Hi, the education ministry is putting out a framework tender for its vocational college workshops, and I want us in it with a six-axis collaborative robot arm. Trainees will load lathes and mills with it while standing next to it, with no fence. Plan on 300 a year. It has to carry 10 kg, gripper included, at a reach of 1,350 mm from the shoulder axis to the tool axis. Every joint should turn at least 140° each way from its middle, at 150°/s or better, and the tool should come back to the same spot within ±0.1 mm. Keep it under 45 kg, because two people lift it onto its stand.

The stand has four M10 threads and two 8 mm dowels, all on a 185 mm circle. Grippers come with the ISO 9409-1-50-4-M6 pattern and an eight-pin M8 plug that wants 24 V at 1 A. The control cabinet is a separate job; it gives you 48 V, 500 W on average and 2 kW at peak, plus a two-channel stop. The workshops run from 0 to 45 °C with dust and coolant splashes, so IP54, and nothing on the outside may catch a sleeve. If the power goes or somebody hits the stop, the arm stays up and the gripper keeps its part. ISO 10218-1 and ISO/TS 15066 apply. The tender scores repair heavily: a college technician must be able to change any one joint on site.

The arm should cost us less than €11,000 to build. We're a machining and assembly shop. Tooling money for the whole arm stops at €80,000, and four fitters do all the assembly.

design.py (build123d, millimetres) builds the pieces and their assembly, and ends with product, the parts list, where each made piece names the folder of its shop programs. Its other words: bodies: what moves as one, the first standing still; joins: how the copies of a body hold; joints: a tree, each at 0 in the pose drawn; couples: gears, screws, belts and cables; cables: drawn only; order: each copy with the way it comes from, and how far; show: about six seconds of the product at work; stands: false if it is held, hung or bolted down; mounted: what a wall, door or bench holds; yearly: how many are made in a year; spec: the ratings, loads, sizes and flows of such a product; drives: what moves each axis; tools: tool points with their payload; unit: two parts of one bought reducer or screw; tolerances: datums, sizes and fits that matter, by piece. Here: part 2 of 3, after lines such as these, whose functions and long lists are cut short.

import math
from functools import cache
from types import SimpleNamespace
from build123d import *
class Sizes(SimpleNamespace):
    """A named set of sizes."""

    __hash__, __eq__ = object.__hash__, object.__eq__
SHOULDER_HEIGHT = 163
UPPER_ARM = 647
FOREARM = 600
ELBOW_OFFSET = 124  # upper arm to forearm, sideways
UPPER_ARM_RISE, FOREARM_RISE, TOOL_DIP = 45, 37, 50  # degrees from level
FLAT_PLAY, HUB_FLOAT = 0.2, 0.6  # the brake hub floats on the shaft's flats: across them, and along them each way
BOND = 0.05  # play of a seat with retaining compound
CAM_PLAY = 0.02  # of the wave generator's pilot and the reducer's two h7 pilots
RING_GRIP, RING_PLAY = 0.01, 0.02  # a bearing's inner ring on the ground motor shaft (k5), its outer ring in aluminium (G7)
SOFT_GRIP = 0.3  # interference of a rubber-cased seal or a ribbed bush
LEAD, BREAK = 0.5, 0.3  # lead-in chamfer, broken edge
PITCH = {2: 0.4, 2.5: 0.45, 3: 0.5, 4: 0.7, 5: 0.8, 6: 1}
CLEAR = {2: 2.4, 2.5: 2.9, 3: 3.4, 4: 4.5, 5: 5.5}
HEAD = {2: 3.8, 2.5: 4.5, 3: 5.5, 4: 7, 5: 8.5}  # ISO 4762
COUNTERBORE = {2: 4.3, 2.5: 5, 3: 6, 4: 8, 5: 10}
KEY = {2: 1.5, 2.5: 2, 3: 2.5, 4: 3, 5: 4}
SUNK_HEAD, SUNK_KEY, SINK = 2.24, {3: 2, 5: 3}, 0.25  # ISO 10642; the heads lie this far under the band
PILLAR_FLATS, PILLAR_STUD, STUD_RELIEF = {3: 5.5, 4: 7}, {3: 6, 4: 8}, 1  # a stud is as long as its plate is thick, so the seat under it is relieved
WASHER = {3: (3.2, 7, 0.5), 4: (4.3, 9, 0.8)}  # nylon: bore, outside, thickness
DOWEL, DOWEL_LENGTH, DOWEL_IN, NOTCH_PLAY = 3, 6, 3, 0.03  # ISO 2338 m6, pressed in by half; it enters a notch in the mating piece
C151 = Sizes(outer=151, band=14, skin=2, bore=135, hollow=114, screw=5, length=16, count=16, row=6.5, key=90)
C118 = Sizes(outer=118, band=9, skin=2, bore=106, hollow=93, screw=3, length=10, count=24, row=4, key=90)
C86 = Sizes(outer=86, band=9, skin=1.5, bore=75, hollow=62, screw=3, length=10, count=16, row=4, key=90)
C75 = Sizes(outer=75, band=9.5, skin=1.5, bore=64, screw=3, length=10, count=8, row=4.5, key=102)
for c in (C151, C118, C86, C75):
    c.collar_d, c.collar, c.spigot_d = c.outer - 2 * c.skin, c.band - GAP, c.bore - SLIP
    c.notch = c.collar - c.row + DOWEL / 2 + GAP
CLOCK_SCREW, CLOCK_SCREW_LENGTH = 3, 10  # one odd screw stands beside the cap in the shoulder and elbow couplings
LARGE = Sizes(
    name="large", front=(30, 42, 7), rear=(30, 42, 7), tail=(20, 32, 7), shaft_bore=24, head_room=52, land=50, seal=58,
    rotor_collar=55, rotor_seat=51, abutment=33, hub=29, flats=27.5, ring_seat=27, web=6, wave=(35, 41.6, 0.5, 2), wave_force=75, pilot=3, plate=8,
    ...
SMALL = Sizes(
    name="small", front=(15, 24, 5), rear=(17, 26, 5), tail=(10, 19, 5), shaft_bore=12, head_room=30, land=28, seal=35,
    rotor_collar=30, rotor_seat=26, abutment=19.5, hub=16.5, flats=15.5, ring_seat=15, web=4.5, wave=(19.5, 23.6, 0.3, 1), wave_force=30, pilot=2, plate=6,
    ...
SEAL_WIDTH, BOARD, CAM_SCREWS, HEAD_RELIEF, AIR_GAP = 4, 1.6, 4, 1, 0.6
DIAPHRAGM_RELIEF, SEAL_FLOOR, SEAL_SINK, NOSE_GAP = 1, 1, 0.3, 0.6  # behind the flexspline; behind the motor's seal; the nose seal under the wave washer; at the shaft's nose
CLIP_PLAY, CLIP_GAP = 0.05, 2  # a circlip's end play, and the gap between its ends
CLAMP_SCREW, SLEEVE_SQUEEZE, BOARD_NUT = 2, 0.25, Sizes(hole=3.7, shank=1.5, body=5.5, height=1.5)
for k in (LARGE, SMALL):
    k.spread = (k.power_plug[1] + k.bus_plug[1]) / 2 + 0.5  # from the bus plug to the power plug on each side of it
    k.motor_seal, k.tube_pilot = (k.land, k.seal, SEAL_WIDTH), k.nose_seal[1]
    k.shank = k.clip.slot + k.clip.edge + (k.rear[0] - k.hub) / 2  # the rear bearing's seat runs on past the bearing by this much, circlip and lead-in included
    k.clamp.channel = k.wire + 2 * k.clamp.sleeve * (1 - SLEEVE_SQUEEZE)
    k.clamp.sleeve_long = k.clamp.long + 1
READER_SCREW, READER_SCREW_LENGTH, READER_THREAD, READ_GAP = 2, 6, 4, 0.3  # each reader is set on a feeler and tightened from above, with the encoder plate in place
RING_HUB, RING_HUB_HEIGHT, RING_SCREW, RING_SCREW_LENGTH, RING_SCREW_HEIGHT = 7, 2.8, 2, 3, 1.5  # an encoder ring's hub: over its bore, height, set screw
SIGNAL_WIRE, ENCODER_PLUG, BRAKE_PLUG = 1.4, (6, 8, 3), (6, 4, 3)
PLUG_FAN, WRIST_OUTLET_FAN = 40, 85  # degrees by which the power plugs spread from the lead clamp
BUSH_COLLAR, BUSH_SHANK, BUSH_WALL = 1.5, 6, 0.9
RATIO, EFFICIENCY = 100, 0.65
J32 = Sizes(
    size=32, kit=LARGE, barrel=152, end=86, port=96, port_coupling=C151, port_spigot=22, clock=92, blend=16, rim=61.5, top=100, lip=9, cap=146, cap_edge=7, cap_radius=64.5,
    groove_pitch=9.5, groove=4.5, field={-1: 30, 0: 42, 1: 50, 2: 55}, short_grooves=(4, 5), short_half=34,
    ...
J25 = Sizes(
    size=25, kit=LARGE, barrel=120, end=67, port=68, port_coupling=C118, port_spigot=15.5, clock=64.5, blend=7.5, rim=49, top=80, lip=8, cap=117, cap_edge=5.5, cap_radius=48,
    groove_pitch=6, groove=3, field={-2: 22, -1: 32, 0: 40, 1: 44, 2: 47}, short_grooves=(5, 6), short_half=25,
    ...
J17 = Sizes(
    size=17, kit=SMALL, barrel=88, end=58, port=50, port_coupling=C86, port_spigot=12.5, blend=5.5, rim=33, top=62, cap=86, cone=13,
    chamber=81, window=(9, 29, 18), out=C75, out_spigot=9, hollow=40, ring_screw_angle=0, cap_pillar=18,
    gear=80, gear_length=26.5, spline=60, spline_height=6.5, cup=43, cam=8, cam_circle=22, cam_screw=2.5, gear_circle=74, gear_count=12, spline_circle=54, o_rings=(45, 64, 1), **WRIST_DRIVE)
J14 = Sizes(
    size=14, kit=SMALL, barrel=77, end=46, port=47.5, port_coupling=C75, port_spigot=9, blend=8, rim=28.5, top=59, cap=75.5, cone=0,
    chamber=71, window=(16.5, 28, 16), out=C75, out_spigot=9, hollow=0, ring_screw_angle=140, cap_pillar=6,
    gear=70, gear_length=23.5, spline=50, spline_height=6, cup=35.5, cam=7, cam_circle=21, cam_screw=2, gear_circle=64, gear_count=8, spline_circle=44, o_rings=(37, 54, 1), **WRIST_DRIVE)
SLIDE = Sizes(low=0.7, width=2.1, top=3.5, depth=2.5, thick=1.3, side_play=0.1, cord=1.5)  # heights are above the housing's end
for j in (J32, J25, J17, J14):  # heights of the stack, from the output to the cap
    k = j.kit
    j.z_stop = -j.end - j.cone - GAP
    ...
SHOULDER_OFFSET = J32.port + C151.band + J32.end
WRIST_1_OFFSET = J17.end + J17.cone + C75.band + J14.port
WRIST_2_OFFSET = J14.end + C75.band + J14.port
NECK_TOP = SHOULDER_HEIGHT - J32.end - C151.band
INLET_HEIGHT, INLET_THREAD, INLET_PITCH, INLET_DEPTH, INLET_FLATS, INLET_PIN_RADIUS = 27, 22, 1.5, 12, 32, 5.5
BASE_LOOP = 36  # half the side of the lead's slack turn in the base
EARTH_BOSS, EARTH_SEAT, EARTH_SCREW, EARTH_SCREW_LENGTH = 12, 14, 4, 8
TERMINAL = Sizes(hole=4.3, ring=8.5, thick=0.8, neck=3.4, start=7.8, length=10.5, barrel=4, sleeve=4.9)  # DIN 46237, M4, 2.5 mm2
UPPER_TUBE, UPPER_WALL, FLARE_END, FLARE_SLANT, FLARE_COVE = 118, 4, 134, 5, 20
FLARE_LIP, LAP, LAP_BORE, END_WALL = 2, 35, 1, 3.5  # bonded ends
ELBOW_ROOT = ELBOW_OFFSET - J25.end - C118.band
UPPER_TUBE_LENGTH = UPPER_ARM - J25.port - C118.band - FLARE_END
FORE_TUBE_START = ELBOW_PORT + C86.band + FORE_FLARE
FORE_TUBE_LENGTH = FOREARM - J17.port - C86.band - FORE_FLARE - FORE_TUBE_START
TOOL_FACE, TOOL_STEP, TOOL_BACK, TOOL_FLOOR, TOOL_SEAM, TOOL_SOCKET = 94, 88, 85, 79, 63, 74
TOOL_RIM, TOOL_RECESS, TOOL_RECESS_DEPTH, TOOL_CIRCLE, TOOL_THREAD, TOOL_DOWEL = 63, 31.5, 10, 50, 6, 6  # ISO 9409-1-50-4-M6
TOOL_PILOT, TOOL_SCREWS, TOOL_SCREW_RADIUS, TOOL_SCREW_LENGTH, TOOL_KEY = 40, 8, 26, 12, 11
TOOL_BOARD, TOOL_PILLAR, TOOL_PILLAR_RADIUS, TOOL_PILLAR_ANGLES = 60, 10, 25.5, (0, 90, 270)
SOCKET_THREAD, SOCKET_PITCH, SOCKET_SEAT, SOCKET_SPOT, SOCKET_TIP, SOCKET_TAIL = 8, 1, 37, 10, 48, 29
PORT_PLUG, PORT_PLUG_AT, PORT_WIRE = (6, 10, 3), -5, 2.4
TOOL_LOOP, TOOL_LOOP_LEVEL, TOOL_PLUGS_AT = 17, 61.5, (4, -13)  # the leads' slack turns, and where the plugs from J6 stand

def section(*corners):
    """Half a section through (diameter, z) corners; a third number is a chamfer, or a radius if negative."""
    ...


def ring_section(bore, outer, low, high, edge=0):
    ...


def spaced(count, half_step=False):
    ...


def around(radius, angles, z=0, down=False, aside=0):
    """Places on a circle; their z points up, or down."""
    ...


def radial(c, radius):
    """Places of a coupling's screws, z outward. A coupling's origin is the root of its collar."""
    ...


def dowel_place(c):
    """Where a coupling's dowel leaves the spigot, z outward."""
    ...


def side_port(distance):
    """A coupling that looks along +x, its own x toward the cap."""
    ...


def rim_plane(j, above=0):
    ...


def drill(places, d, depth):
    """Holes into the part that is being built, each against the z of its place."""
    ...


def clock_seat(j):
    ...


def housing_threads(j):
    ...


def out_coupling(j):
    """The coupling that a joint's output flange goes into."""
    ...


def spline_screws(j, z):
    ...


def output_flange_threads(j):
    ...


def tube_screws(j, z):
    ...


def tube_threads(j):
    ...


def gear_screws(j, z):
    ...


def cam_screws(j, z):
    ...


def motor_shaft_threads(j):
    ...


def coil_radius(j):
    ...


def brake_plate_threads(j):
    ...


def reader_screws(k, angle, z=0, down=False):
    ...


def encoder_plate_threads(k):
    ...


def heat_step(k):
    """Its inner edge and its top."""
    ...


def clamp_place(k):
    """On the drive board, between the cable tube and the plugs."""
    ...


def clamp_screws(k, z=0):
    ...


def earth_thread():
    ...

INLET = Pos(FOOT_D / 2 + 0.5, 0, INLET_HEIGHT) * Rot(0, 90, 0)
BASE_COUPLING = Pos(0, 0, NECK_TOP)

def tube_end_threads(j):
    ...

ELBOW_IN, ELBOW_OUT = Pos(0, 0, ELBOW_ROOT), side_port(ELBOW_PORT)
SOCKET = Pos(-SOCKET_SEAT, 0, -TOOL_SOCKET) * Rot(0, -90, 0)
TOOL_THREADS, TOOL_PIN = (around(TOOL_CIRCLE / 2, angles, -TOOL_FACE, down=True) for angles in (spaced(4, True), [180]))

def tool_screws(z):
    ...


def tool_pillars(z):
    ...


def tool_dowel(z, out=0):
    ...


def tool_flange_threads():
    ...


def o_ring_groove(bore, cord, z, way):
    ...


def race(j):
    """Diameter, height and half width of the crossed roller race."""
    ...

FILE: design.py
@cache
def make_flexspline(j):
    """The hat-shaped flexspline with the outer ring of the crossed roller bearing."""
    (d, z, half), hat, low = race(j), j.gear / 30, j.z_spline + 1.5
    with BuildPart() as fixed:
        revolve(section((j.gear - CAM_PLAY, j.z_ring, LEAD), (j.gear - CAM_PLAY, j.z_back, LEAD), (j.cup - 1, j.z_back), (j.cup - 1, low), (j.cup, low), (j.cup, j.z_back - 0.6), (j.spline, j.z_back - 0.6),
                        (j.spline, j.z_back - hat), (d, j.z_back - hat), (d, z + half), (d + 2 * half, z), (d, z - half), (d, j.z_ring)), Axis.Z)
        revolve(o_ring_groove(j.o_rings[1], j.o_rings[2], j.z_back, -1), Axis.Z, mode=Mode.SUBTRACT)
        drill(gear_screws(j, j.z_ring), j.gear_screw + 0.5, j.z_back - j.z_ring)
    return fixed.part


@cache
def make_circular_spline(j):
    """The circular spline with the inner ring of the crossed roller bearing."""
    (d, z, half), high, play = race(j), j.z_back - j.gear / 30 - 1, 0.1
    with BuildPart() as output:
        revolve(section((j.spline - CAM_PLAY, j.z_spline, LEAD), (j.spline - CAM_PLAY, j.z_ring + 0.5), (d - play, j.z_ring + 0.5), (d - play, z - half), (d - play + 2 * half, z), (d - play, z + half),
                        (d - play, high), (j.cup + 3, high), (j.cup + 3, j.z_cam + j.cam), (j.cup + play, j.z_cam + j.cam), (j.cup + play, j.z_spline)), Axis.Z)
        revolve(o_ring_groove(j.o_rings[0], j.o_rings[2], j.z_spline, 1), Axis.Z, mode=Mode.SUBTRACT)
        drill(spline_screws(j, j.z_spline), j.gear_screw, j.spline_screw_length - j.flange_web + 1.5)
    return output.part


@cache
def make_wave_generator(j):
    k = j.kit
    with BuildPart() as cam:
        revolve(ring_section(j.cam_pilot, j.cup - 1.1, j.z_cam, j.z_cam + j.cam, LEAD), Axis.Z)
        drill(cam_screws(j, j.z_cam), CLEAR[j.cam_screw], j.cam)
    return cam.part


@cache
def make_stator(j):
    """Laminations with potted end windings; its origin is the stack's lower face."""
    outer, inner, high, edge = j.motor_pilot - 1.5, j.stator_bore + 2.6, j.stack + j.coil, j.coil * 0.25
    with BuildPart() as stator:
        revolve(section((outer, -j.coil, edge), (outer, 0), (j.motor - BOND, 0), (j.motor - BOND, j.stack, LEAD), (outer, j.stack), (outer, high, edge),
                        (inner, high, edge), (inner, j.stack), (j.stator_bore, j.stack), (j.stator_bore, 0), (inner, 0), (inner, -j.coil, edge)), Axis.Z)
        with Locations(*around(j.stator_bore / 2, spaced(j.slots, True), j.stack / 2)):
            Box(2, 1.2, j.stack, mode=Mode.SUBTRACT)  # slot mouths
    return stator.part


@cache
def make_rotor(j):
    outer = j.stator_bore - 2 * AIR_GAP
    with BuildPart() as rotor:
        revolve(ring_section(j.rotor_bore, outer, -2, j.stack + 2, LEAD), Axis.Z)
        with Locations(*around(outer / 2, spaced(j.poles, True), j.stack / 2)):
            Box(3, 0.5, j.stack + 4, mode=Mode.SUBTRACT)  # between the magnets
    return rotor.part


def brake_screws(j, z):
    return around(j.brake_circle / 2, j.kit.brake_angles, z)


def brake_disc(j):
    """Diameter, lower and upper face of the friction disc."""
    low = max(0.15 * j.brake_height, j.kit.clip.thick + 1)  # the shaft's circlip turns under it
    return j.brake_circle - 2 * j.kit.brake_screw, low, low + 0.2 * j.brake_height


@cache
def make_brake_body(j):
    """Flange, armature, springs and coil in one case: the thin, hollow kind for robot joints."""
    k, (disc, low, high) = j.kit, brake_disc(j)
    bore = k.rear[1] - 3
    with BuildPart() as body:
        revolve(section((j.brake, 0, BREAK), (j.brake, j.brake_height - 0.3, LEAD), (bore, j.brake_height - 0.3), (bore, high + 0.1), (disc + 1, high + 0.1),
                        (disc + 1, low - 0.1), (bore, low - 0.1), (bore, 0)), Axis.Z)
        drill(brake_screws(j, j.brake_height), CLEAR[k.brake_screw], j.brake_height)
        drill(brake_screws(j, j.brake_height), COUNTERBORE[k.brake_screw], k.brake_screw)
    return body.part


@cache
def make_brake_disc(j):
    k, (disc, low, high) = j.kit, brake_disc(j)
    hub, mouth, foot, head = k.abutment, k.rear[0] + 0.6, k.shank + HUB_FLOAT, j.brake_height - HUB_FLOAT
    lead = (mouth - k.flats) / 2
    with BuildPart() as rotor:
        revolve(section((0, low), (disc, low), (disc, high), (hub, high), (hub, head), (0, head)), Axis.Z)
        with BuildSketch():
            Circle(k.hub / 2)
            Rectangle(k.hub, k.flats, mode=Mode.INTERSECT)
        extrude(amount=j.brake_height, mode=Mode.SUBTRACT)
        revolve(section((0, low), (mouth, low), (mouth, foot), (k.flats, foot + lead), (0, foot + lead)), Axis.Z, mode=Mode.SUBTRACT)
    return rotor.part


def ring_screw(radius):
    return Pos(radius, 0, RING_SCREW_HEIGHT) * Rot(0, 90, 0)


def ring_thread(bore):
    return [ring_screw((bore + RING_HUB) / 2)], RING_SCREW, RING_HUB / 2 + 0.1


@cache
def make_encoder_ring(k, bore):
    """A magnetised rim on a hub with a set screw."""
    foot, hub = bore + 2.5, bore + RING_HUB
    with BuildPart() as ring:
        revolve(section((foot, 0), (foot, 0.2), (hub, 0.2), (hub, RING_HUB_HEIGHT), (k.ring, RING_HUB_HEIGHT), (k.ring, k.ring_height), (bore, k.ring_height), (bore, 0, BREAK)), Axis.Z)
        drill(*ring_thread(bore))
    return ring.part


@cache
def make_encoder_reader(k, hanging):
    """The motor's reader hangs under the encoder plate by its threaded inserts; the output's is screwed on top."""
    reach, wide = k.reader
    with BuildPart() as reader:
        with BuildSketch():
            with Locations((reach / 2, 0)):
                RectangleRounded(reach, wide, 1)
            Circle(k.ring / 2 + READ_GAP, mode=Mode.SUBTRACT)
        extrude(amount=k.ring_height)
        drill(reader_screws(k, 0, k.ring_height), READER_SCREW if hanging else CLEAR[READER_SCREW], k.ring_height)
        if not hanging:
            drill(reader_screws(k, 0, k.ring_height), COUNTERBORE[READER_SCREW], READER_SCREW)
    return reader.part


@cache
def make_thermal_pad(k):
    """It is drawn as free; the transistors sink into it."""
    with BuildPart() as pad:
        Box(*k.pad, align=(Align.CENTER, Align.MIN, Align.MIN))
    return pad.part


@cache
def make_bearing_ring(size, outer):
    bore, outside, wide = size
    split_at = bore + 0.32 * (outside - bore)
    with BuildPart() as ring:
        if outer:
            revolve(section((outside, 0, BREAK), (outside, wide, BREAK), (outside - 3.5, wide), (outside - 3.5, wide - 0.3), (split_at + 0.1, wide - 0.3),
                            (split_at + 0.1, 0.3), (outside - 3.5, 0.3), (outside - 3.5, 0)), Axis.Z)
        else:
            revolve(section((split_at, 0), (split_at, wide), (bore, wide, BREAK), (bore, 0, BREAK)), Axis.Z)
    return ring.part


@cache
def make_shaft_seal(size):
    """Its open side, at z = 0, faces the grease."""
    shaft, bore, wide = size
    with BuildPart() as seal:
        revolve(section((bore + SOFT_GRIP, 0), (bore + SOFT_GRIP, wide, LEAD), (shaft + 1, wide), (shaft - 0.4, 1.2), (shaft + 1, 0.4), (shaft + 2.4, 0.4),
                        (shaft + 2.8, wide - 1.2), (bore - 2.4, wide - 1.2), (bore - 2.4, 0)), Axis.Z)
    return seal.part


@cache
def make_circlip(k):
    """The kind without lugs, which touches only the inner ring of a thin bearing."""
    c = k.clip
    with BuildPart() as clip:
        with BuildSketch():
            Circle(c.groove / 2 + c.wide)
            Circle(c.groove / 2, mode=Mode.SUBTRACT)
            Rectangle(c.groove, CLIP_GAP, align=(Align.MIN, Align.CENTER), mode=Mode.SUBTRACT)
        extrude(amount=c.thick)
    return clip.part


@cache
def make_wave_washer(k):
    """Three waves, at the working height."""
    bore, outer, thick, high = k.wave
    wave = (high - thick) / 2
    edges = [Edge.make_spline([(d / 2 * math.cos(t), d / 2 * math.sin(t), wave + wave * math.cos(3 * t)) for t in map(math.radians, spaced(36))], periodic=True) for d in (bore, outer)]
    with BuildPart() as washer:
        extrude(Face.make_surface_from_curves(*edges), amount=thick, dir=(0, 0, 1))
    return washer.part


def bush_section(k, bore):
    """A collar on a shank with two ribs."""
    # A bush is slit on one side, to be opened round the finished leads; the bore closes the slit, which is not drawn
    shank, rib = k.tube_bore + SOFT_GRIP, k.tube_bore + 2 * SOFT_GRIP
    ribs = [corner for z in (-4, -2) for corner in ((shank, z - 1), (rib, z), (shank, z))]
    return section((shank, -BUSH_SHANK, LEAD), *ribs, (shank, 0), (k.tail[0] - 0.5, 0), (k.tail[0] - 0.5, BUSH_COLLAR), (bore, BUSH_COLLAR, *[-0.8] * bool(bore)), (bore, -BUSH_SHANK))


@cache
def make_guard_bush(k):
    with BuildPart() as bush:
        revolve(bush_section(k, k.tube_bore - 2 * BUSH_WALL), Axis.Z)
    return bush.part


@cache
def make_grip_bush(k, wire, count=3):
    """Its slot grips the wires side by side; it is drawn stretched round them."""
    with BuildPart() as bush:
        revolve(bush_section(k, 0), Axis.Z)
        with BuildSketch():
            with Locations((0, (count - 3) * (wire + 0.1) / 2)):
                SlotOverall(count * (wire + 0.1) + 0.1, wire + 0.2, rotation=90)
        extrude(amount=BUSH_SHANK, both=True, mode=Mode.SUBTRACT)
    return bush.part


def sleeve_wall(k, wire):
    return k.clamp.sleeve + (k.wire - wire) / 2


@cache
def make_lead_sleeve(k, wire):
    """A length of slit tube, drawn flattened round the wires and not yet squeezed."""
    wall, wide = sleeve_wall(k, wire), 3 * wire + 0.2
    with BuildPart() as sleeve:
        with BuildSketch(Plane.YZ):
            SlotOverall(wide + 2 * wall, wire + 2 * wall)
            SlotOverall(wide + 0.2, wire + 0.2, mode=Mode.SUBTRACT)
        extrude(amount=k.clamp.sleeve_long / 2, both=True)
    return sleeve.part


@cache
def make_board_nut():
    """Its origin is the board's underside; the shank's knurl is not drawn"""
    n = BOARD_NUT
    with BuildPart() as nut:
        revolve(section((n.body, -n.height, BREAK), (n.body, 0), (n.hole, 0), (n.hole, n.shank, BREAK), (CLAMP_SCREW, n.shank), (CLAMP_SCREW, -n.height)), Axis.Z)
    return nut.part


@cache
def make_washer(d):
    bore, outer, thick = WASHER[d]
    with BuildPart() as washer:
        revolve(ring_section(bore, outer, 0, thick), Axis.Z)
    return washer.part


@cache
def make_earth_terminal():
    t = TERMINAL  # lug and sleeve as one solid
    with BuildPart() as terminal:
        with BuildSketch():
            Circle(t.ring / 2)
            Rectangle(t.start + 1, t.neck, align=(Align.MIN, Align.CENTER))
            Circle(t.hole / 2, mode=Mode.SUBTRACT)
        extrude(amount=t.thick)
        with BuildSketch(Plane.YZ.offset(t.start)):
            with Locations((0, t.barrel / 2)):
                Circle(t.sleeve / 2)
        extrude(amount=t.length)
    return terminal.part


@cache
def make_o_ring(bore, cord):
    with BuildPart() as ring:
        Torus((bore + cord) / 2, cord / 2)
    return ring.part


@cache
def make_socket_screw(d, length):
    """ISO 4762."""
    with BuildPart() as screw:
        revolve(section((0, -length), (d, -length, 0.12 * d), (d, 0), (HEAD[d], 0), (HEAD[d], d, 0.1 * d), (0, d)), Axis.Z)
        with BuildSketch(Plane.XY.offset(d)):
            RegularPolygon(KEY[d] / 2, 6, major_radius=False)
        extrude(amount=-0.55 * d, mode=Mode.SUBTRACT)
    return screw.part


@cache
def make_sunk_screw(d, length):
    """ISO 10642."""
    with BuildPart() as screw:
        revolve(section((0, -length), (d, -length, 0.1 * d), (d, -(SUNK_HEAD - 1) * d / 2), (SUNK_HEAD * d, 0), (0, 0)), Axis.Z)
        with BuildSketch():
            RegularPolygon(SUNK_KEY[d] / 2, 6, major_radius=False)
        extrude(amount=-0.44 * d, mode=Mode.SUBTRACT)
    return screw.part


@cache
def make_set_screw(d, length):
    """ISO 4026."""
    with BuildPart() as screw:
        revolve(section((0, -length), (d, -length, 0.12 * d), (d, 0), (0, 0)), Axis.Z)
        with BuildSketch():
            RegularPolygon(0.45 * d / 2, 6, major_radius=False)
        extrude(amount=-0.55 * d, mode=Mode.SUBTRACT)
    return screw.part


@cache
def make_dowel():
    """ISO 2338."""
    with BuildPart() as dowel:
        revolve(section((0, 0), (DOWEL, 0, BREAK), (DOWEL, DOWEL_LENGTH, BREAK), (0, DOWEL_LENGTH)), Axis.Z)
    return dowel.part


def pillar_thread(d, length):
    return min(length - 1.5, 2 * d + 1)


@cache
def make_pillar(d, length, stud):
    with BuildPart() as pillar:
        with BuildSketch():
            RegularPolygon(PILLAR_FLATS[d] / 2, 6, major_radius=False, rotation=30)
        extrude(amount=length)
        Cylinder(d / 2, stud, align=(Align.CENTER, Align.CENTER, Align.MAX))
        drill([Pos(0, 0, length)], d, pillar_thread(d, length))
    return pillar.part


@cache
def make_connector(size, key=1):
    """A keyed plug latched in its side-entry board socket; the wires leave at +x."""
    # Plug and socket are two parts, and the socket has legs; only the socket is soldered
    long, wide, high = size
    with BuildPart() as connector:
        Box(long / 2, wide, high * 0.85, align=(Align.MAX, Align.CENTER, Align.MIN))
        with Locations((0, 0, high * 0.1)):
            Box(long / 2, wide * 0.86, high * 0.68, align=(Align.MIN, Align.CENTER, Align.MIN))
        with Locations((0, key * wide / 6, high)):
            Box(long * 0.6, wide / 4, high * 0.25, align=(Align.CENTER, Align.CENTER, Align.MAX))  # latch, off centre as the key
    return connector.part


@cache
def make_base_connector():
    with BuildPart() as connector:
        with BuildSketch(Plane.XY.offset(3.5)):
            RegularPolygon(INLET_FLATS / 2, 6, major_radius=False, rotation=30)
        extrude(amount=11)
        revolve(ring_section(0, INLET_FLATS / math.cos(math.radians(30)) + 0.1, 3.5, 14.5, 0), Axis.Z, mode=Mode.INTERSECT)
        revolve(section((INLET_FLATS - 1, 14.5), (INLET_FLATS + 7, 12.5), (INLET_FLATS + 7, 14.5)), Axis.Z, mode=Mode.SUBTRACT)
        revolve(section((0, -INLET_DEPTH), (INLET_THREAD, -INLET_DEPTH, 1), (INLET_THREAD, 0), (INLET_FLATS, 0), (INLET_FLATS, 1.5), (INLET_THREAD + 2, 1.5), (INLET_THREAD + 2, 3.5), (0, 3.5)), Axis.Z)
        drill([Pos(0, 0, 14.5)], 21, 9)
        with Locations(*around(INLET_PIN_RADIUS, spaced(7), 5.5), Pos(0, 0, 5.5)):
            Cylinder(1, 7, align=(Align.CENTER, Align.CENTER, Align.MIN))  # 48 V, return, earth, CAN high, CAN low, shield, stop line, standing supply
    return connector.part


@cache
def make_tool_socket():
    tip, tail = SOCKET_TIP - SOCKET_SEAT, SOCKET_TAIL - SOCKET_SEAT
    with BuildPart() as socket:
        revolve(section((0, tail), (SOCKET_THREAD, tail, LEAD), (SOCKET_THREAD, 0), (9.4, 0), (9.4, 1), (7.5, 1), (7.5, 3), (10, 3, LEAD), (10, tip, LEAD), (8, tip), (8, tip - 4), (5.5, tip - 4), (5.5, tip), (0, tip)), Axis.Z)
        drill([*around(1.8, spaced(7), tip), Pos(0, 0, tip)], 0.8, 3)
    return socket.part


def heading(degrees):
    return Vector(math.cos(math.radians(degrees)), 0, math.sin(math.radians(degrees)))


def frame(origin, x, z):
    return Location(Plane(origin, x_dir=x, z_dir=z))


def axis_of(place):
    return Plane(place).z_dir


RIGHT, BACK, UP = Vector(1, 0, 0), Vector(0, 1, 0), Vector(0, 0, 1)
ALONG_UPPER, ALONG_FORE = heading(UPPER_ARM_RISE), heading(180 - FOREARM_RISE)
TO_TOOL_CAP = Vector(0, math.cos(math.radians(TOOL_DIP)), math.sin(math.radians(TOOL_DIP)))
H1 = frame(UP * SHOULDER_HEIGHT, -BACK, UP)
H2 = frame(H1.position - BACK * SHOULDER_OFFSET, ALONG_UPPER, -BACK)
H3 = frame(H2.position + ALONG_UPPER * UPPER_ARM, -ALONG_UPPER, -BACK)
ELBOW = frame(H3.position + BACK * ELBOW_OFFSET, ALONG_FORE, -BACK)
H4 = frame(ELBOW.position + ALONG_FORE * FOREARM, -ALONG_FORE, BACK)
H5 = frame(H4.position - BACK * WRIST_1_OFFSET, BACK, RIGHT)
H6 = frame(H5.position - RIGHT * WRIST_2_OFFSET, RIGHT, TO_TOOL_CAP)


UNITS = {  # rated and peak N m of reducer and motor; the motor's rpm; grams of flexspline, circular spline, wave generator, stator, rotor, brake body, brake disc
    J32: Sizes(reducer=(178, 433), motor=(4.3, 12), rpm=3000, grams=(1090, 1430, 420, 920, 367, 620, 110)),
    J25: Sizes(reducer=(87, 204), motor=(1.9, 5.4), rpm=3800, grams=(540, 620, 150, 420, 155, 380, 70)),
    J17: Sizes(reducer=(31, 70), motor=(0.42, 1.2), rpm=4000, grams=(250, 260, 60, 112, 49, 85, 15)),
    J14: Sizes(reducer=(10, 36), motor=(0.42, 1.2), rpm=4000, grams=(195, 180, 35, 112, 49, 85, 15))}


def joint(name, j, at, body, collar, out_body, travel, speed, lay=0):
    """at: the housing's place; collar: the coupling that its output goes into; travel: the middle of its range, and how far it goes each way;
    lay: how far the grip bush is turned in the output, so that the lead hangs untwisted in the middle of the range."""
    rated, peak = (min(limit, int(torque * (RATIO + 1) * EFFICIENCY)) for limit, torque in zip(UNITS[j].reducer, UNITS[j].motor))
    out = collar * out_coupling(j).inverse()
    return Sizes(name=name, j=j, at=at, body=body, rotor=name + " rotor", port=at * side_port(j.port), collar=collar, out=out, grip=out * Rot(0, 0, lay),
                 out_body=out_body, travel=travel, rated=rated, peak=peak, speed=speed)


ELBOW_BEND = 180 - FOREARM_RISE - UPPER_ARM_RISE
JOINTS = A1, A2, A3, A4, A5, A6 = (
    joint("J1", J32, H1, "shoulder", BASE_COUPLING, "base", (0, 175), 178, lay=-90),
    joint("J2", J32, H2, "upper arm", H1 * side_port(J32.port), "shoulder", (90 - UPPER_ARM_RISE, 175), 178),
    joint("J3", J25, H3, "upper arm", ELBOW * ELBOW_IN, "forearm", (-ELBOW_BEND, 160), 223, lay=180),
    joint("J4", J17, H4, "forearm", H5 * side_port(J14.port), "wrist 1", (FOREARM_RISE, 175), 180),
    joint("J5", J14, H5, "wrist 1", H6 * side_port(J14.port), "wrist 2", (-TOOL_DIP, 175), 237),
    joint("J6", J14, H6, "wrist 2", H6 * out_coupling(J14), "tool", (0, 175), 237))

RED, BLACK = "#f0464a paint", "#29292b paint"
CASTING = "aluminium A356"  # the foundry ages it to T6 before it is machined
PIECES, PLACES, BODIES, JOINS, ORDER = {}, {}, {"base": []}, [], []


def made(name, material, finish, *threads, **more):
    PIECES[name] = {"folder": name.lower().replace(" ", "_"), "material": material, "finish": finish, **more}
    if threads:
        PIECES[name]["threads"] = [t for holes in threads for t in tapped(*holes)]
    return name


def bought(name, sold_as, **more):
    PIECES[name] = {"bought": sold_as, **more}
    return name


def tapped(places, d, depth, male=False, pitch=None):
    return [{"male": male, "d": d, "pitch": pitch or PITCH[d], "from": p.position, "to": (p * Pos(0, 0, -depth)).position} for p in places]


def fit(piece, body, at, places=(Pos(),)):
    """Gives the piece a copy at each place; returns their names."""
    before = len(PLACES.setdefault(piece, []))
    PLACES[piece] += [at * p for p in places]
    names = [f"{piece}-{n + 1}" for n in range(before, len(PLACES[piece]))]
    BODIES.setdefault(body, []).extend(names)
    return names


def put(names, way=None, travel=40):
    return {"put": names, "from": way, "travel": travel} if way else {"put": names}


def stretch(names):
    """A closed ring that is stretched over a shoulder into its groove; "opened" is the nearest word"""
    return {"put": names, "in_place": "opened"}


def join(kind, a, b):
    JOINS.append([a[0], b[0], kind])


def socket_screw(d, length):
    return bought(f"Screw M{d:g}x{length}, thread lock", f"ISO4762 M{d:g}x{length}")


def o_ring(bore, cord):
    return bought(f"O-ring {bore:g}x{cord:g}", f"ORING {bore:g}x{cord:g}")


def pillar(d, length):
    stud, metal = PILLAR_STUD[d], ("aluminium 6061-T6", "aluminium") if d == LARGE.pillar else ("stainless steel 303", "bright steel")
    return bought(f"Pillar M{d}x{length}, thread lock", f"male-female hexagon standoff M{d} x {length} + {stud}, {PILLAR_FLATS[d]} across flats", material=metal[0], finish=metal[1],
                  threads=tapped([Pos(0, 0, length)], d, pillar_thread(d, length)) + tapped([Pos()], d, stud, male=True))


def bearing(size, at, outer_body, inner_body):
    number = {(10, 19, 5): 6800, (15, 24, 5): 6802, (17, 26, 5): 6803, (20, 32, 7): 6804, (30, 42, 7): 6806}[size]
    sold = dict(sold_as=f"BEARING {number}") if number < 6806 else dict(sold_as="sealed ball bearing 6806-2RS, 30 x 42 x 7", material="bearing steel", finish="ground steel")
    return fit(bought(f"Bearing {number} outer ring", **sold), outer_body, at), fit(bought(f"Bearing {number} inner ring", **sold), inner_body, at)


def dowel(place, body, holder):
    """Presses a dowel into the hole at a place; returns the step."""
    copy = fit(bought("Dowel", f"ISO2338 {DOWEL}x{DOWEL_LENGTH}"), body, place * Pos(0, 0, -DOWEL_IN))
    join("press", copy, holder)
    return put(copy, axis_of(place), 10)


def plug(name, size, sold_as):
    return Sizes(name=name, size=size, sold_as="keyed board connector with plug, " + sold_as)


for k, power, bus, motor in ((LARGE, "60 A", "1.5 mm, 2 A", "7.62 mm, 60 V 60 A"), (SMALL, "20 A", "1 mm, 2 A", "3 mm, 60 V 13 A")):
    # Each wire of a lead has a plug of its own, slim enough for the cable tube; supply and return are keyed differently.
    k.plugs = dict(supply=plug(f"Supply connector {k.name}", k.power_plug, f"1 pole, key A, 60 V {power}"), back=plug(f"Return connector {k.name}", k.power_plug, f"1 pole, key B, 60 V {power}"),
                   bus=plug(f"Bus connector {k.name}", k.bus_plug, f"4 poles, {bus}"), motor=plug(f"Motor connector {k.name}", k.motor_plug, f"3 poles, {motor}"))
BRAKE_SOCKET, ENCODER_SOCKET = plug("Brake connector", BRAKE_PLUG, "2 poles, 1 mm, 1 A"), plug("Encoder connector", ENCODER_PLUG, "6 poles, 1 mm, 1 A")
LEAD_SIDES = dict(supply=-1, bus=0, back=1)  # the three wires of a lead lie side by side
TOOL_LEAD = ("back", "bus")  # the tool runs on the bus cable's standing supply


def fan_corner(k, wire, d, fan):
    """Where a wire turns toward its plug, just past the lead clamp's sleeve; and the length of wire that the bend takes on each side."""
    bend = 3.1 * d * math.tan(math.radians(fan) / 2) + 0.5
    return Vector(-k.clamp.at - k.clamp.sleeve_long / 2 - bend, aside_of(wire, d), 0), bend


def aside_of(wire, d):
    return LEAD_SIDES[wire] * (d + 0.1)


def board_sockets(k):
    """The connectors of a drive board, each with its place."""
    def at_tube(kind, wire, d, fan):
        corner, bend = fan_corner(k, wire, d, fan)
        reach = bend + k.plug_lead if LEAD_SIDES[wire] else k.bus_inner + corner.X
        return kind, Pos(corner + UP * BOARD) * Rot(0, 0, -LEAD_SIDES[wire] * fan) * Pos(-reach - kind.size[0] / 2, 0, 0)

    sockets = {"tube " + wire: at_tube(k.plugs[wire], wire, k.wire, PLUG_FAN) for wire in LEAD_SIDES}
    sockets |= {"port " + wire: (k.plugs[wire], Pos(k.plug_outer - k.plugs[wire].size[0] / 2, -side * k.spread, BOARD)) for wire, side in LEAD_SIDES.items()}
    sockets["motor"] = k.plugs["motor"], around(k.plug_inner + k.motor_plug[0] / 2, [k.motor_angle], BOARD)[0]
    sockets |= zip(("motor encoder", "brake", "output encoder"), zip((ENCODER_SOCKET, BRAKE_SOCKET, ENCODER_SOCKET), around(k.signal_radius, k.signal_angles, BOARD)))
    return sockets | ({"wrist supply": at_tube(SMALL.plugs["supply"], "supply", SMALL.wire, WRIST_OUTLET_FAN)} if k is LARGE else {})


def fitted_sockets(a):
    """The elbow's board has the fused outlet for the wrist in place of the large one; the motors' rail ends on the last joint's board."""
    sockets = board_sockets(a.j.kit)
    fused = sockets.pop("wrist supply", None)
    if a is A6:
        del sockets["tube supply"]
    return sockets | ({"tube supply": fused} if a is A3 else {})


def lead_wire(a):
    """Diameter of the wires that pass a joint's cable tube."""
    return (LARGE if a in (A1, A2) else SMALL).wire


def solder_on(board, body, at, sockets):
    copies = [fit(bought(kind.name, kind.sold_as, material="PA6-GF30 V0", finish="white plastic"), body, at * place) for kind, place in sockets]
    for copy in copies:
        join("solder", copy, board)
    return [copy[0] for copy in copies]


TOOL_BOARD_AT = Pos(0, 0, TOOL_PILLAR - TOOL_FLOOR)
TOOL_SOCKETS = {wire: (SMALL.plugs[wire], Pos(*TOOL_PLUGS_AT, BOARD) * Pos(SMALL.plugs[wire].size[0] / 2, LEAD_SIDES[wire] * SMALL.spread, 0) * Rot(0, 0, 180)) for wire in TOOL_LEAD}
TOOL_PORT = plug("Tool port connector", PORT_PLUG, "8 poles, 1 mm, 1.5 A"), Pos(PORT_PLUG_AT, 0, 0) * Rot(180, 0, 0)

def build_module(a):
    """A joint module as it leaves its test stand, without the cap. The stand takes it by its dowel and its port's notch, and stores that zero on its board."""
    j, k, at, out = a.j, a.j.kit, a.at, a.out
    up, down, reach = axis_of(at), -axis_of(at), j.end + j.top
    n, drive = j.size, "wrist" if k is SMALL else j.size
    unit, grams = UNITS[j], UNITS[j].grams
    aluminium, steel, rubber = "aluminium 6061-T6", dict(material="alloy steel", finish="bright steel"), dict(material="rubber NBR", finish="black rubber")

    a.housing = fit(made(f"Housing {n}", CASTING, RED, *housing_threads(j)), a.body, at)
    motor = f"frameless torque motor {j.motor} x {j.stack}, bore {j.rotor_bore}, {unit.motor[0]} N m, {unit.motor[1]} N m peak, 48 V, wound for {unit.rpm} rpm"
    a.stator = fit(bought(f"Motor stator {drive}", motor, material="laminated silicon steel, potted copper", finish="copper", grams=grams[3]), a.body, at * Pos(0, 0, j.z_stack))
    a.magnets = fit(bought(f"Motor rotor {drive}", motor, material="steel ring with neodymium magnets", finish="nickel", grams=grams[4]), a.rotor, at * Pos(0, 0, j.z_stack))
    shaft = fit(made(f"Motor shaft {n}", "alloy steel 42CrMo4", "bright steel", motor_shaft_threads(j)), a.rotor, at)
    hub = fit(made("Rotor hub", aluminium, "aluminium"), a.rotor, at) if j.rotor_bore > k.rotor_seat else []
    plate = fit(made(f"Brake plate {drive}", aluminium, "aluminium", *brake_plate_threads(j)), a.body, at * Pos(0, 0, j.z_shelf))
    rear = bearing(k.rear, at * Pos(0, 0, j.z_brake - k.rear[2]), a.body, a.rotor)
    clip = fit(bought(f"Shaft circlip {k.name}", f"shaft circlip without lugs SW {k.rear[0]} x {k.clip.thick}, groove {k.clip.groove} x {k.clip.slot}", material="spring steel", finish="blackened steel"),
               a.rotor, at * Pos(0, 0, j.z_brake))
    plate_screws = fit(socket_screw(k.pillar, k.plate_screw_length), a.body, at, around(j.plate_radius, k.plate_angles, j.z_brake))
    join("glue", a.stator, a.housing), join("glue", a.magnets, hub or shaft), join("glue", rear[0], plate), join("press", rear[1], shaft), join("snap", clip, shaft)
    if hub:
        join("glue", hub, shaft)

    adapter = fit(made(f"Adapter plate {n}", aluminium, "aluminium"), a.body, at)
    seal = fit(bought(f"Shaft seal {k.name}", "rotary shaft seal {} x {} x {}".format(*k.motor_seal), **rubber), a.body, at * Pos(0, 0, j.z_seal))
    reducer = f"strain wave reducer, hat type size {n} with crossed roller bearing, high torque, {RATIO} to 1, {unit.reducer[0]} N m, {unit.reducer[1]} N m peak"
    spline_holes = tapped(spline_screws(j, j.z_spline), j.gear_screw, j.spline_screw_length - j.flange_web + 1.5)
    a.flexspline = fit(bought(f"Reducer flexspline {n}", reducer, grams=grams[0], **steel), a.body, at)
    a.spline = fit(bought(f"Reducer circular spline {n}", reducer, grams=grams[1], threads=spline_holes, **steel), a.out_body, out)
    a.cam = fit(bought(f"Reducer wave generator {n}", reducer, grams=grams[2], **steel), a.rotor, at)
    inner, outer, cord = j.o_rings
    front_ring = fit(o_ring(inner, cord), a.out_body, out * Pos(0, 0, j.z_spline + 0.39 * cord))
    back_ring = fit(o_ring(outer, cord), a.body, at * Pos(0, 0, j.z_back - 0.39 * cord))
    ring_screws = fit(socket_screw(j.gear_screw, j.gear_screw_length), a.body, at, gear_screws(j, j.z_ring))
    wave_screws = fit(socket_screw(j.cam_screw, j.cam_screw_length), a.rotor, at, cam_screws(j, j.z_cam))
    join("press", seal, adapter)

    a.flange = fit(made(f"Output flange {n}", "aluminium 7075-T6", RED if j.cone else "aluminium", *output_flange_threads(j), tube_threads(j)), a.out_body, out)
    key = dowel(a.collar * dowel_place(j.out), a.out_body, a.flange)
    slide = fit(made(f"Slide ring {n}", "PTFE", "white plastic", flexible=True), a.out_body, out)
    slide_spring = fit(o_ring(j.gear - 2 * SLIDE.depth, SLIDE.cord), a.out_body, out * Pos(0, 0, SLIDE.low + SLIDE.width / 2 - j.end))
    tube = fit(made(f"Cable tube {n}", aluminium, "aluminium"), a.out_body, out)
    tube_bolts = fit(socket_screw(*k.tube_screw), a.out_body, out, tube_screws(j, j.z_mouth))
    lead, count = {A3: ("elbow", "three"), A6: ("tool", "two")}.get(a, (k.name, "three"))
    grip = fit(bought(f"Grip bush {lead}", f"slit ribbed strain relief grommet for a {k.tube_bore} mm bore, {count} wires of {lead_wire(a)}", **rubber),
               a.out_body, a.grip * Pos(0, 0, j.z_grip) * Rot(180, 0, 0))
    guard = fit(bought(f"Guard bush {k.name}", f"slit ribbed sleeve grommet for a {k.tube_bore} mm bore", **rubber), a.out_body, out * Pos(0, 0, j.z_tip))
    # The grease is shut in between two lip seals on the motor shaft; the front bearing runs in it.
    nose_seal = fit(bought(f"Nose shaft seal {k.name}", "rotary shaft seal {} x {} x {}".format(*k.nose_seal), **rubber), a.out_body, out * Pos(0, 0, j.z_floor - SEAL_SINK) * Rot(180, 0, 0))
    # The rear bearing locates the motor shaft, between a shoulder and the circlip. The front one slides in the flange on a wave washer, which takes up the stack's tolerance and growth.
    wave = fit(bought(f"Wave washer {k.name}", "wave spring washer for a bearing, {1} x {0} x {2}, ".format(*k.wave) + f"{k.wave_force} N", material="spring steel", finish="bright steel", flexible=True),
               a.out_body, out * Pos(0, 0, j.z_floor))
    front = bearing(k.front, at * Pos(0, 0, j.z_front), a.out_body, a.rotor)
    flange_screws = fit(socket_screw(j.gear_screw, j.spline_screw_length), a.out_body, out, spline_screws(j, j.z_spline - j.flange_web))
    join("press", grip, tube), join("press", guard, tube), join("press", nose_seal, a.flange), join("press", front[1], shaft)

    brake = f"spring-applied disc brake {j.brake_torque} N m, 48 V, hollow hub {k.hub}, {j.brake} x {j.brake_height}"
    coil = fit(bought(f"Brake body {drive}", brake, material="mild steel S235", finish="zinc steel", grams=grams[5]), a.body, at * Pos(0, 0, j.z_brake))
    disc = fit(bought(f"Brake disc {drive}", brake, material="steel hub, disc with linings", finish="blackened steel", grams=grams[6]), a.rotor, at * Pos(0, 0, j.z_brake))
    coil_screws = fit(socket_screw(k.brake_screw, j.brake_screw_length), a.body, at, brake_screws(j, j.z_hub - k.brake_screw))

    deck = fit(made(f"Encoder plate {k.name}", aluminium, "aluminium", encoder_plate_threads(k)), a.body, at * Pos(0, 0, j.z_deck))
    tail = bearing(k.tail, at * Pos(0, 0, j.z_deck_top - k.tail[2]), a.body, a.out_body)
    fast, slow = (f"magnetic absolute encoder, {bits} bit, SPI, ring and reader {k.ring}, bore {bore}, 5 V" for bits, bore in ((17, k.ring_seat), (19, k.tail[0])))
    ring, head = dict(material="stainless steel 430", finish="blackened steel"), dict(material="PA6-GF30", finish="black plastic")
    under, over = at * Rot(0, 0, k.signal_angles[0]) * Pos(0, 0, j.z_deck) * Rot(180, 0, 0), at * Rot(0, 0, k.signal_angles[2]) * Pos(0, 0, j.z_deck_top)
    on_shaft, on_tube = at * Rot(0, 0, j.ring_screw_angle) * Pos(0, 0, j.z_hub), at * Rot(0, 0, k.ring_screw_angle) * Pos(0, 0, j.z_deck_top)
    fast_ring = fit(bought(f"Motor encoder ring {k.name}", fast, threads=tapped(*ring_thread(k.ring_seat)), **ring), a.rotor, on_shaft)
    slow_ring = fit(bought(f"Output encoder ring {k.name}", slow, threads=tapped(*ring_thread(k.tail[0])), **ring), a.out_body, on_tube)
    set_screw = bought("Ring set screw, thread lock", f"ISO4026 M{RING_SCREW}x{RING_SCREW_LENGTH}")
    fast_set, slow_set = (put(fit(set_screw, body, place), axis_of(place), 5) for body, hub_at, bore in ((a.rotor, on_shaft, k.ring_seat), (a.out_body, on_tube, k.tail[0]))
                          for place in [hub_at * ring_screw((bore - RING_PLAY) / 2 + RING_SCREW_LENGTH)])
    inserts = tapped(reader_screws(k, 0, down=True), READER_SCREW, k.ring_height)
    fast_head, slow_head = fit(bought(f"Motor encoder reader {k.name}", fast, threads=inserts, **head), a.body, under), fit(bought(f"Output encoder reader {k.name}", slow, **head), a.body, over)
    fast_screws = fit(socket_screw(READER_SCREW, k.deck_height + READER_THREAD), a.body, at, reader_screws(k, k.signal_angles[0], j.z_deck_top))
    slow_screws = fit(socket_screw(READER_SCREW, READER_SCREW_LENGTH), a.body, over, reader_screws(k, 0, k.ring_height - READER_SCREW))
    join("glue", tail[0], deck)
    pad = []
    if k.pad:
        pad = fit(bought("Thermal pad", "self-adhesive thermal gap pad {} x {} x {}, 6 W/mK".format(*k.pad), material="silicone", finish="grey rubber"), a.body, at * Pos(0, heat_step(k)[0], j.z_deck + heat_step(k)[1]))
        join("glue", pad, deck)

    low_pillars = fit(pillar(k.pillar, j.deck_pillar), a.body, at, around(k.pillar_radius, k.pillar_angles, j.z_brake))
    mid_pillars = fit(pillar(k.pillar, k.board_pillar), a.body, at, around(k.pillar_radius, k.pillar_angles, j.z_deck + k.ear))
    top_pillars = fit(pillar(k.pillar, j.cap_pillar), a.body, at, around(j.cap_radius, k.pillar_angles, j.z_post))
    board_screws = fit(socket_screw(k.pillar, 8), a.body, at, around(k.pillar_radius, k.pillar_angles, j.z_board + BOARD)) if j.z_post < j.z_board else []
    board = fit(made(f"Drive board {k.name}", "FR4", "green"), a.body, at * Pos(0, 0, j.z_board))
    plugs = solder_on(board, a.body, at * Pos(0, 0, j.z_board), fitted_sockets(a).values())
    nut = bought("Board nut", f"knurled broaching nut for circuit boards M{CLAMP_SCREW}, hole {BOARD_NUT.hole}", material="stainless steel 303", finish="bright steel",
                 threads=tapped([Pos(0, 0, BOARD_NUT.shank)], CLAMP_SCREW, BOARD_NUT.shank + BOARD_NUT.height))
    nuts = fit(nut, a.body, at * Pos(0, 0, j.z_board) * clamp_place(k), clamp_screws(k, -BOARD))
    for copy in nuts:
        join("press", [copy], board)
    through = j.z_tip - j.z_nose + 5

    groups = {
        "rotor": [put(shaft), *([put(hub, up, 90)] if hub else []), put(a.magnets, up, 90)],
        "brake plate": [put(plate), put(rear[0] + rear[1], up, 15)],
        "adapter": [put(adapter), put(seal, down, 15)],
        "reducer": [put(a.flexspline + a.spline + a.cam), put(back_ring, up, 10), put(front_ring, down, 10)],
        "output": [put(a.flange), stretch(slide_spring), stretch(slide), key, put(tube, down, through), put(tube_bolts, down, 25), put(nose_seal, up, through), put(wave, up, through)],
        "encoder plate": [put(deck), put(tail[0] + tail[1], up, 15), put(fast_head, down, 15), put(fast_screws, up, 20), *([put(pad, up, 10)] if pad else [])],
        "board": [put(board), put(nuts, down, 10), put(plugs, up, 15)]}
    ORDER.extend({"group": f"{a.name} {name}", "steps": steps} for name, steps in groups.items())
    group = {name: [f"@{a.name} {name}"] for name in groups}
    ORDER.append({"group": a.name + " module", "steps": [
        put(a.housing), put(a.stator, down, reach), put(group["brake plate"], up, reach), put(plate_screws, up, reach), put(group["rotor"], down, reach), put(clip, up, reach),
        put(group["adapter"], down, reach), put(group["reducer"], down, reach), put(ring_screws, down, reach), put(wave_screws, down), put(front[0] + front[1], down),
        put(group["output"], down, reach), put(flange_screws, down), put(coil + disc, up, reach), put(coil_screws, up, reach), put(fast_ring, up, reach), fast_set, put(low_pillars, up, reach),
        put(group["encoder plate"], up, reach), put(mid_pillars, up, reach), put(slow_ring, up, reach), slow_set, put(slow_head, up, reach), put(slow_screws, up, reach),
        put(grip, down, 25), put(guard, up, reach), put(group["board"], up, reach),
        *([put(board_screws, up, reach)] if board_screws else []), put(top_pillars, up, reach)]})
    return [f"@{a.name} module"]


def couple(c, at, body, collar, clocked=None):
    """Screws and band of a coupling. The dowel has lined up the holes. A module's spigot goes in with a non-setting sealant, and the band waits on the barrel beside it"""
    screw = bought(f"Coupling screw M{c.screw}x{c.length}, thread lock", f"ISO10642 M{c.screw}x{c.length}")
    for place in radial(c, c.collar_d / 2 - SINK):
        ORDER.append(put(fit(screw, body, at * place), axis_of(at * place), 25))
    if clocked:
        place = clocked.at * Pos(clocked.j.clock, 0, clock_seat(clocked.j))
        ORDER.append(put(fit(bought("Clocking screw, thread lock", f"ISO4762 M{CLOCK_SCREW}x{CLOCK_SCREW_LENGTH}", finish="bright steel"), body, place), axis_of(place), 60))
    band = fit(made(f"Band {c.outer}", "rubber EPDM", "black rubber"), body, at)
    join("press", band, collar)
    ORDER.append(stretch(band))


def build_link(name, body, tube, tube_at, ends):
    """A tube with an end bonded into each mouth, in a fixture that takes the ends by their dowels."""
    tube = fit(made(tube, "aluminium 6061-T6", RED), body, tube_at)
    steps, copies = [put(tube)], []
    for piece, finish, j, at in ends:
        end = fit(made(piece, "aluminium 6061-T6", finish, *tube_end_threads(j)), body, at)
        join("glue", end, tube)
        group = f"{name} end {len(copies) + 1}"
        ORDER.append({"group": group, "steps": [put(end), dowel(at * dowel_place(j.port_coupling), body, end)]})
        steps.append(put(["@" + group], -axis_of(at)))
        copies.append(end)
    ORDER.append({"group": name, "steps": steps})
    return ["@" + name], copies[0]


def build_tool_end():
    at, up = A6.out, axis_of(A6.out)
    collar = fit(made("Tool collar", "aluminium 6061-T6", "bright aluminium", (tool_pillars(-TOOL_FLOOR), 3, TOOL_BACK - TOOL_FLOOR), ([SOCKET], SOCKET_THREAD, SOCKET_SEAT - C75.bore / 2, False, SOCKET_PITCH)), "tool", at)
    flange = fit(made("Tool flange", "aluminium 7075-T6", "dark grey anodised aluminium", tool_flange_threads(), (TOOL_THREADS, TOOL_THREAD, TOOL_FACE - TOOL_BACK)), "tool", at)
    screws = fit(socket_screw(3, TOOL_SCREW_LENGTH), "tool", at, tool_screws(-TOOL_FLOOR))
    socket = fit(bought("Tool socket", "circular connector M8 A, 8 pins, panel, front mount, 30 V, 1.5 A", material="brass C360", finish="nickel", grams=8,
                        threads=tapped([Pos()], SOCKET_THREAD, SOCKET_SEAT - SOCKET_TAIL, True, SOCKET_PITCH)), "tool", at * SOCKET)
    pillars = fit(pillar(3, TOOL_PILLAR), "tool", at, tool_pillars(-TOOL_FLOOR))
    board = fit(made("Tool board", "FR4", "green"), "tool", at * TOOL_BOARD_AT)
    harness, port = (solder_on(board, "tool", at * TOOL_BOARD_AT, sockets) for sockets in (TOOL_SOCKETS.values(), [TOOL_PORT]))
    board_screws = fit(socket_screw(3, 6), "tool", at * TOOL_BOARD_AT, tool_pillars(BOARD))
    ORDER.append({"group": "tool board", "steps": [put(board), put(harness, up), put(port, -up)]})
    ORDER.append({"group": "tool flange", "steps": [put(flange), dowel(at * tool_dowel(-TOOL_BACK)[0], "tool", flange)]})
    ORDER.append({"group": "tool end", "steps": [put(collar), put(["@tool flange"], -up), put(screws, up), put(socket, axis_of(at * SOCKET)), put(pillars, up), put(["@tool board"], up), put(board_screws, up)]})
    return collar


def clamp_lead(a):
    """Once its wires are plugged in, with the joint in the middle of its range."""
    k, up, wire = a.j.kit, axis_of(a.at), lead_wire(a)
    at, bore = a.at * Pos(0, 0, a.j.z_board) * clamp_place(k), 6 if wire == LARGE.wire else 4
    sleeve = fit(bought(f"Lead sleeve {'elbow' if a is A3 else k.name}", f"silicone tube {bore} x {sleeve_wall(k, wire):g}, {k.clamp.sleeve_long} long, slit", material="silicone", finish="grey rubber"),
                 a.body, at * Pos(0, 0, k.clamp.channel / 2))
    clamp = fit(made(f"Lead clamp {k.name}", "PA12", "black plastic"), a.body, at)
    screws = fit(socket_screw(CLAMP_SCREW, k.clamp.screw_length), a.body, at, clamp_screws(k, k.clamp.height))
    ORDER.extend([put(sleeve, up, 25), put(clamp, up, 25), put(screws, up, 25)])


def close_cap(a):
    j, k, up = a.j, a.j.kit, axis_of(a.at)
    gasket = fit(made(f"Cap gasket {j.size}", "foam", "black foam"), a.body, a.at * Location(rim_plane(j)))
    cap = fit(made(f"Cap {j.size}", "PC-ABS V0", "#303032 plastic"), a.body, a.at)
    floors = around(j.cap_radius, k.pillar_angles, j.z_boss + k.boss_floor)
    washers = fit(bought(f"Sealing washer {k.name}", f"NYLON M{k.pillar}", finish="black plastic"), a.body, a.at, floors)
    screw = bought(f"Cap screw {k.name}, nylon patch", f"ISO4762 M{k.pillar}x{k.short_screw_length}", finish="blackened steel")  # a liquid lock would crack the cap
    screws = fit(screw, a.body, a.at * Pos(0, 0, WASHER[k.pillar][2]), floors)
    join("glue", gasket, a.housing)  # the foam is self-adhesive, and stays on the rim when the cap comes off
    ORDER.extend([put(gasket, up, j.top), put(cap, up, j.top), put(washers, up, 25), put(screws, up, 25)])


def build_arm():
    m1, m2, m3, m4, m5, m6 = map(build_module, JOINTS)
    fore_root = ELBOW * ELBOW_OUT
    upper, _ = build_link("upper arm link", "upper arm", "Upper arm tube", H2 * side_port(FLARE_END), [("Shoulder flare", RED, J32, A2.port), ("Elbow sleeve", "aluminium", J25, A3.port)])
    fore, root = build_link("forearm link", "forearm", "Forearm tube", ELBOW * side_port(FORE_TUBE_START), [("Forearm end", RED, J17, fore_root), ("Forearm end", RED, J17, A4.port)])
    collar = build_tool_end()
    base = fit(made("Base", CASTING, BLACK, ([INLET], INLET_THREAD, INLET_DEPTH + 2, False, INLET_PITCH), earth_thread()), "base", Pos())
    inlet = fit(bought("Base connector", "circular hybrid connector M22 x 1.5, panel, 48 V 40 A with earth and CAN pair, IP67", material="brass C360", finish="nickel", grams=85,
                       threads=tapped([Pos()], INLET_THREAD, INLET_DEPTH, True, INLET_PITCH)), "base", INLET)
    elbow = fit(made("Elbow", CASTING, RED), "forearm", ELBOW)
    join("glue", root, elbow)  # the forearm's root is never parted: retaining compound bears its moment, 4 MPa at the elbow's peak torque, and the screws back it up
    terminal = fit(bought("Earth terminal", "insulated cable lug DIN 46237, 4 - 2.5", material="copper, tinned", finish="tin", grams=0.8), "base", Pos(0, 0, EARTH_SEAT))
    earth_screw = fit(socket_screw(EARTH_SCREW, EARTH_SCREW_LENGTH), "base", Pos(0, 0, EARTH_SEAT + TERMINAL.thick))
    ORDER.extend([put(base), put(inlet, RIGHT), put(terminal, UP, NECK_TOP + 20), put(earth_screw, UP, NECK_TOP + 20)])
    for part, way, c, at, body, owner, clocked in (
            (m1, 1, C151, BASE_COUPLING, "base", base, None), (m2, 1, C151, A1.port, "shoulder", A1.housing, A1), (upper, 1, C151, A2.port, "upper arm", A2.housing, A2),
            (m3, -1, C118, A3.port, "upper arm", A3.housing, A3), (elbow, -1, C118, A3.collar, "forearm", elbow, None), (fore, 1, C86, fore_root, "forearm", elbow, None),
            (m4, -1, C86, A4.port, "forearm", A4.housing, None), (m5, -1, C75, A5.port, "wrist 1", A5.housing, None), (m6, -1, C75, A6.port, "wrist 2", A6.housing, None),
            (["@tool end"], -1, C75, A6.collar, "tool", collar, None)):
        ORDER.append(put(part, axis_of(at) * way))
        couple(c, at, body, owner, clocked)
    for a in JOINTS:
        clamp_lead(a)
        close_cap(a)


build_arm()


# ================================================================ wires
def bent(at, body, corners, d, aside=0):
    """Points of a wire along corners in a place, with bends of three diameters. An (x, z) corner lies `aside` of the XZ plane."""
    corners = [Vector(c[0], aside, c[1]) if len(tuple(c)) == 2 else Vector(c) for c in corners]
    ways = [(b - a).normalized() for a, b in zip(corners, corners[1:])]
    points = [(corners[0], ways[0])]
    for corner, before, after in zip(corners[1:], ways, ways[1:]):
        back = 3.1 * d * math.tan(math.radians(before.get_angle(after)) / 2)
        points += [(corner - before * back, before), (corner + after * back, after)]
    points.append((corners[-1], ways[-1]))
    points = [p for p, q in zip(points, points[1:]) if (p[0] - q[0]).length > 0.3] + points[-1:]
    turn = Location((0, 0, 0), at.orientation)
    return [[body, (at * Pos(p)).position, (turn * Pos(way)).position] for p, way in points]


def backward(points):
    return [[body, p, -way] for body, p, way in reversed(points)]


def beside(corners, z, left):
    """Square (x, y) corners at a height, moved to the left of their way."""
    corners = [Vector(x, y, z) for x, y in corners]
    normals = [UP.cross((b - a).normalized()) for a, b in zip(corners, corners[1:])]
    return [c + n * left for c, n in zip(corners, (normals[0], *[a + b for a, b in zip(normals, normals[1:])], normals[-1]))]


def half_turn(at, body, length, aside):
    """The lead turns over along a link, from `aside` of the place's XZ plane to the other side."""
    return [[body, (at * Rot(0, 0, 30 * n) * Pos(0, aside, length * n / 6)).position, axis_of(at)] for n in range(7)]


def plug_level(j, size):
    return j.z_board + BOARD + size[2] * 0.44


def mouth(socket, board_at):
    """Where the wire leaves a connector's plug."""
    kind, place = socket
    return (board_at * place * Pos(kind.size[0] / 2, 0, kind.size[2] * 0.44)).position


def tube_leg(a, wire):
    """From the board's inner connector through the lead clamp and down the cable tube; it twists only between the clamp and the grip bush.

    The finished wires go through one by one, the bus cable first, and the slit bushes are closed round them."""
    j, k, d = a.j, a.j.kit, lead_wire(a)
    start, aside, turn = mouth(fitted_sockets(a)["tube " + wire], Pos(0, 0, j.z_board)), aside_of(wire, d), (a.at.inverse() * a.grip).orientation.Z
    corner, _ = fan_corner(k, wire, d, WRIST_OUTLET_FAN) if a is A3 and wire == "supply" else fan_corner(k, wire, k.wire, PLUG_FAN)
    level = j.z_board + BOARD + k.clamp.channel / 2
    points = bent(a.at, a.body, [start, (corner.X, level), (0, level), (0, j.z_hub)], d, aside)
    held = j.z_grip + BUSH_SHANK + 2
    for share in (0.25, 0.5, 0.75):
        z = j.z_hub + (held - j.z_hub) * share
        points += bent(a.at * Rot(0, 0, turn * share), a.body, [(0, z + 1), (0, z)], d, aside)[-1:]
    return points + bent(a.grip, a.out_body, [(0, held), (0, j.z_grip)], d, aside)


def port_leg(a, wire):
    """From the board's outer connector down the barrel, through the window and out along the port."""
    j, k = a.j, a.j.kit
    start, middle, outside = mouth(fitted_sockets(a)["port " + wire], Pos(0, 0, j.z_board)), (j.window[0] + j.window[1]) / 2, j.barrel / 2 + k.wire / 2 + 1.6
    drop, aside = 7.5 if k is LARGE else 3, -aside_of(wire, k.wire)
    corners = [start, (k.way, start.Y, start.Z), (k.way, aside, middle + drop), (outside, middle - drop), (outside, 0), (outside + 3.1 * k.wire + 0.5, 0)]
    return bent(a.at, a.body, corners, k.wire, aside)


def base_leg(wire):
    """With a turn of slack, so that J1 can be lifted off to reach its grip bush."""
    d, n = LARGE.wire, BASE_LOOP
    aside = aside_of(wire, d)
    turn = beside([(0, 0), (0, n), (-n, n), (-n, -n), (n, -n), (n, 0), (INLET.position.X - INLET_DEPTH, 0)], INLET_HEIGHT, -aside)
    return bent(Pos(), "base", [(aside, 0, NECK_TOP - 10), *turn], d)


def tool_leg(wire):
    """With a turn of slack, so that the tool end is plugged in while it is held clear of J6."""
    d, n, end = SMALL.wire, TOOL_LOOP, mouth(TOOL_SOCKETS[wire], TOOL_BOARD_AT)
    aside = aside_of(wire, d)
    turn = beside([(0, 0), (n, 0), (n, n), (-n, n), (-n, 0)], -TOOL_LOOP_LEVEL, aside)[:-1]
    return bent(A6.out, "tool", [(0, J14.z_grip - 0.2), *turn, (aside - n, end.Y, -TOOL_LOOP_LEVEL), end - RIGHT * 3, end], d, aside)


def forearm_leg(wire):
    d = SMALL.wire
    return bent(ELBOW, "forearm", [(0, ELBOW_ROOT - 12), (0, 25), (25, 0), (FORE_TUBE_START + FORE_TUBE_LENGTH, 0)], d, -aside_of(wire, d))


def upper_arm_leg(wire):
    return half_turn(H2 * side_port(FLARE_END + LAP), "upper arm", UPPER_TUBE_LENGTH - 2 * LAP, aside_of(wire, LARGE.wire))


def harness(d, legs, lead=tuple(LEAD_SIDES)):
    """The motors' 48 V, the return, and the bus cable with the CAN pair, the stop line and the standing supply; all are fine-stranded and rated for torsion."""
    # The braid that sleeves the three in ports and arm tubes is left out
    return [{"d": d, "finish": finish, "through": legs(wire)} for wire, finish in (("supply", "red plastic"), ("back", "black plastic"), ("bus", "green plastic")) if wire in lead]


def riser(a, angle, start, d, plug, plug_end, aside=0):
    """A lead from a part in the stack up past the board's edge and into its connector."""
    z = plug_level(a.j, plug)
    return bent(a.at * Rot(0, 0, angle), a.body, [*start, (a.j.kit.way, z), (plug_end, z)], d, aside)


def module_wires(a):
    j, k = a.j, a.j.kit
    r, z, end = coil_radius(j), j.z_shoulder + j.coil, k.signal_radius + ENCODER_PLUG[0] / 2
    start = [(r, z), (r, z + 2.5), (k.way, z + 5 + abs(k.way - r))]
    phases = [{"d": j.phase_wire, "finish": finish, "through": riser(a, k.motor_angle, start, j.phase_wire, k.motor_plug, k.plug_inner + k.motor_plug[0], side * (j.phase_wire + 0.2))}
              for side, finish in ((-1, "yellow plastic"), (0, "green plastic"), (1, "blue plastic"))]
    motor, brake, output = k.signal_angles
    leads = [(motor, k.reader[0], j.z_deck - k.ring_height / 2, 0, "grey plastic"), (output, k.reader[0], j.z_deck_top + k.ring_height / 3, 0, "grey plastic"),
             (brake, j.brake / 2, j.z_hub - 4, -0.75, "red plastic"), (brake, j.brake / 2, j.z_hub - 4, 0.75, "black plastic")]
    return phases + [{"d": SIGNAL_WIRE, "finish": finish, "through": riser(a, angle, [(x, z), (k.way, z)], SIGNAL_WIRE, ENCODER_PLUG, end, aside)} for angle, x, z, aside, finish in leads]


def wires():
    big, small, n = LARGE.wire, SMALL.wire, TOOL_LOOP
    earth_z, pin_z = EARTH_SEAT + TERMINAL.barrel / 2, INLET_HEIGHT - INLET_PIN_RADIUS
    port = mouth(TOOL_PORT, TOOL_BOARD_AT)
    port_turn = beside([(n, 0), (n, n), (-n - 2, n), (-n - 2, 0), (-SOCKET_TAIL, 0)], -TOOL_SOCKET, 0)  # slack to plug it in with the board lifted out
    return [
        {"d": big, "finish": "#9acd32 plastic", "through": bent(Pos(), "base", [(TERMINAL.start + TERMINAL.length, earth_z), (56, earth_z), (66, pin_z), (INLET.position.X - INLET_DEPTH, pin_z)], big)},
        *harness(big, lambda w: tube_leg(A1, w) + base_leg(w)),
        *harness(big, lambda w: tube_leg(A2, w) + backward(port_leg(A1, w))),
        *harness(big, lambda w: port_leg(A2, w) + upper_arm_leg(w) + backward(port_leg(A3, w))),
        *harness(small, lambda w: tube_leg(A3, w) + forearm_leg(w) + backward(port_leg(A4, w))),
        *harness(small, lambda w: tube_leg(A4, w) + backward(port_leg(A5, w))),
        *harness(small, lambda w: tube_leg(A5, w) + backward(port_leg(A6, w))),
        *harness(small, lambda w: tube_leg(A6, w) + tool_leg(w), TOOL_LEAD),
        {"d": PORT_WIRE, "finish": "grey plastic", "through": bent(A6.out, "tool", [port, port + RIGHT * 4, *port_turn], PORT_WIRE)},
        *[wire for a in JOINTS for wire in module_wires(a)]]


# ================================================================ tolerances
def seat(d, z, band="H7", at=Pos(), position=0.04, ra=1.6):
    """A bore or spigot that runs true to the datums."""
    return {"at": (at * Pos(0, -d / 2, z)).position, "size": band, "position": position, "ra": ra}


def level(d, z, within=0.05, at=Pos()):
    """A plane face, by a point on the circle d."""
    return {"at": (at * Pos(0, -d / 2, z)).position, "place": within}


def collar_fit(c, at):
    return seat(c.bore, c.row, at=at), level(c.bore + 3, c.collar, at=at)
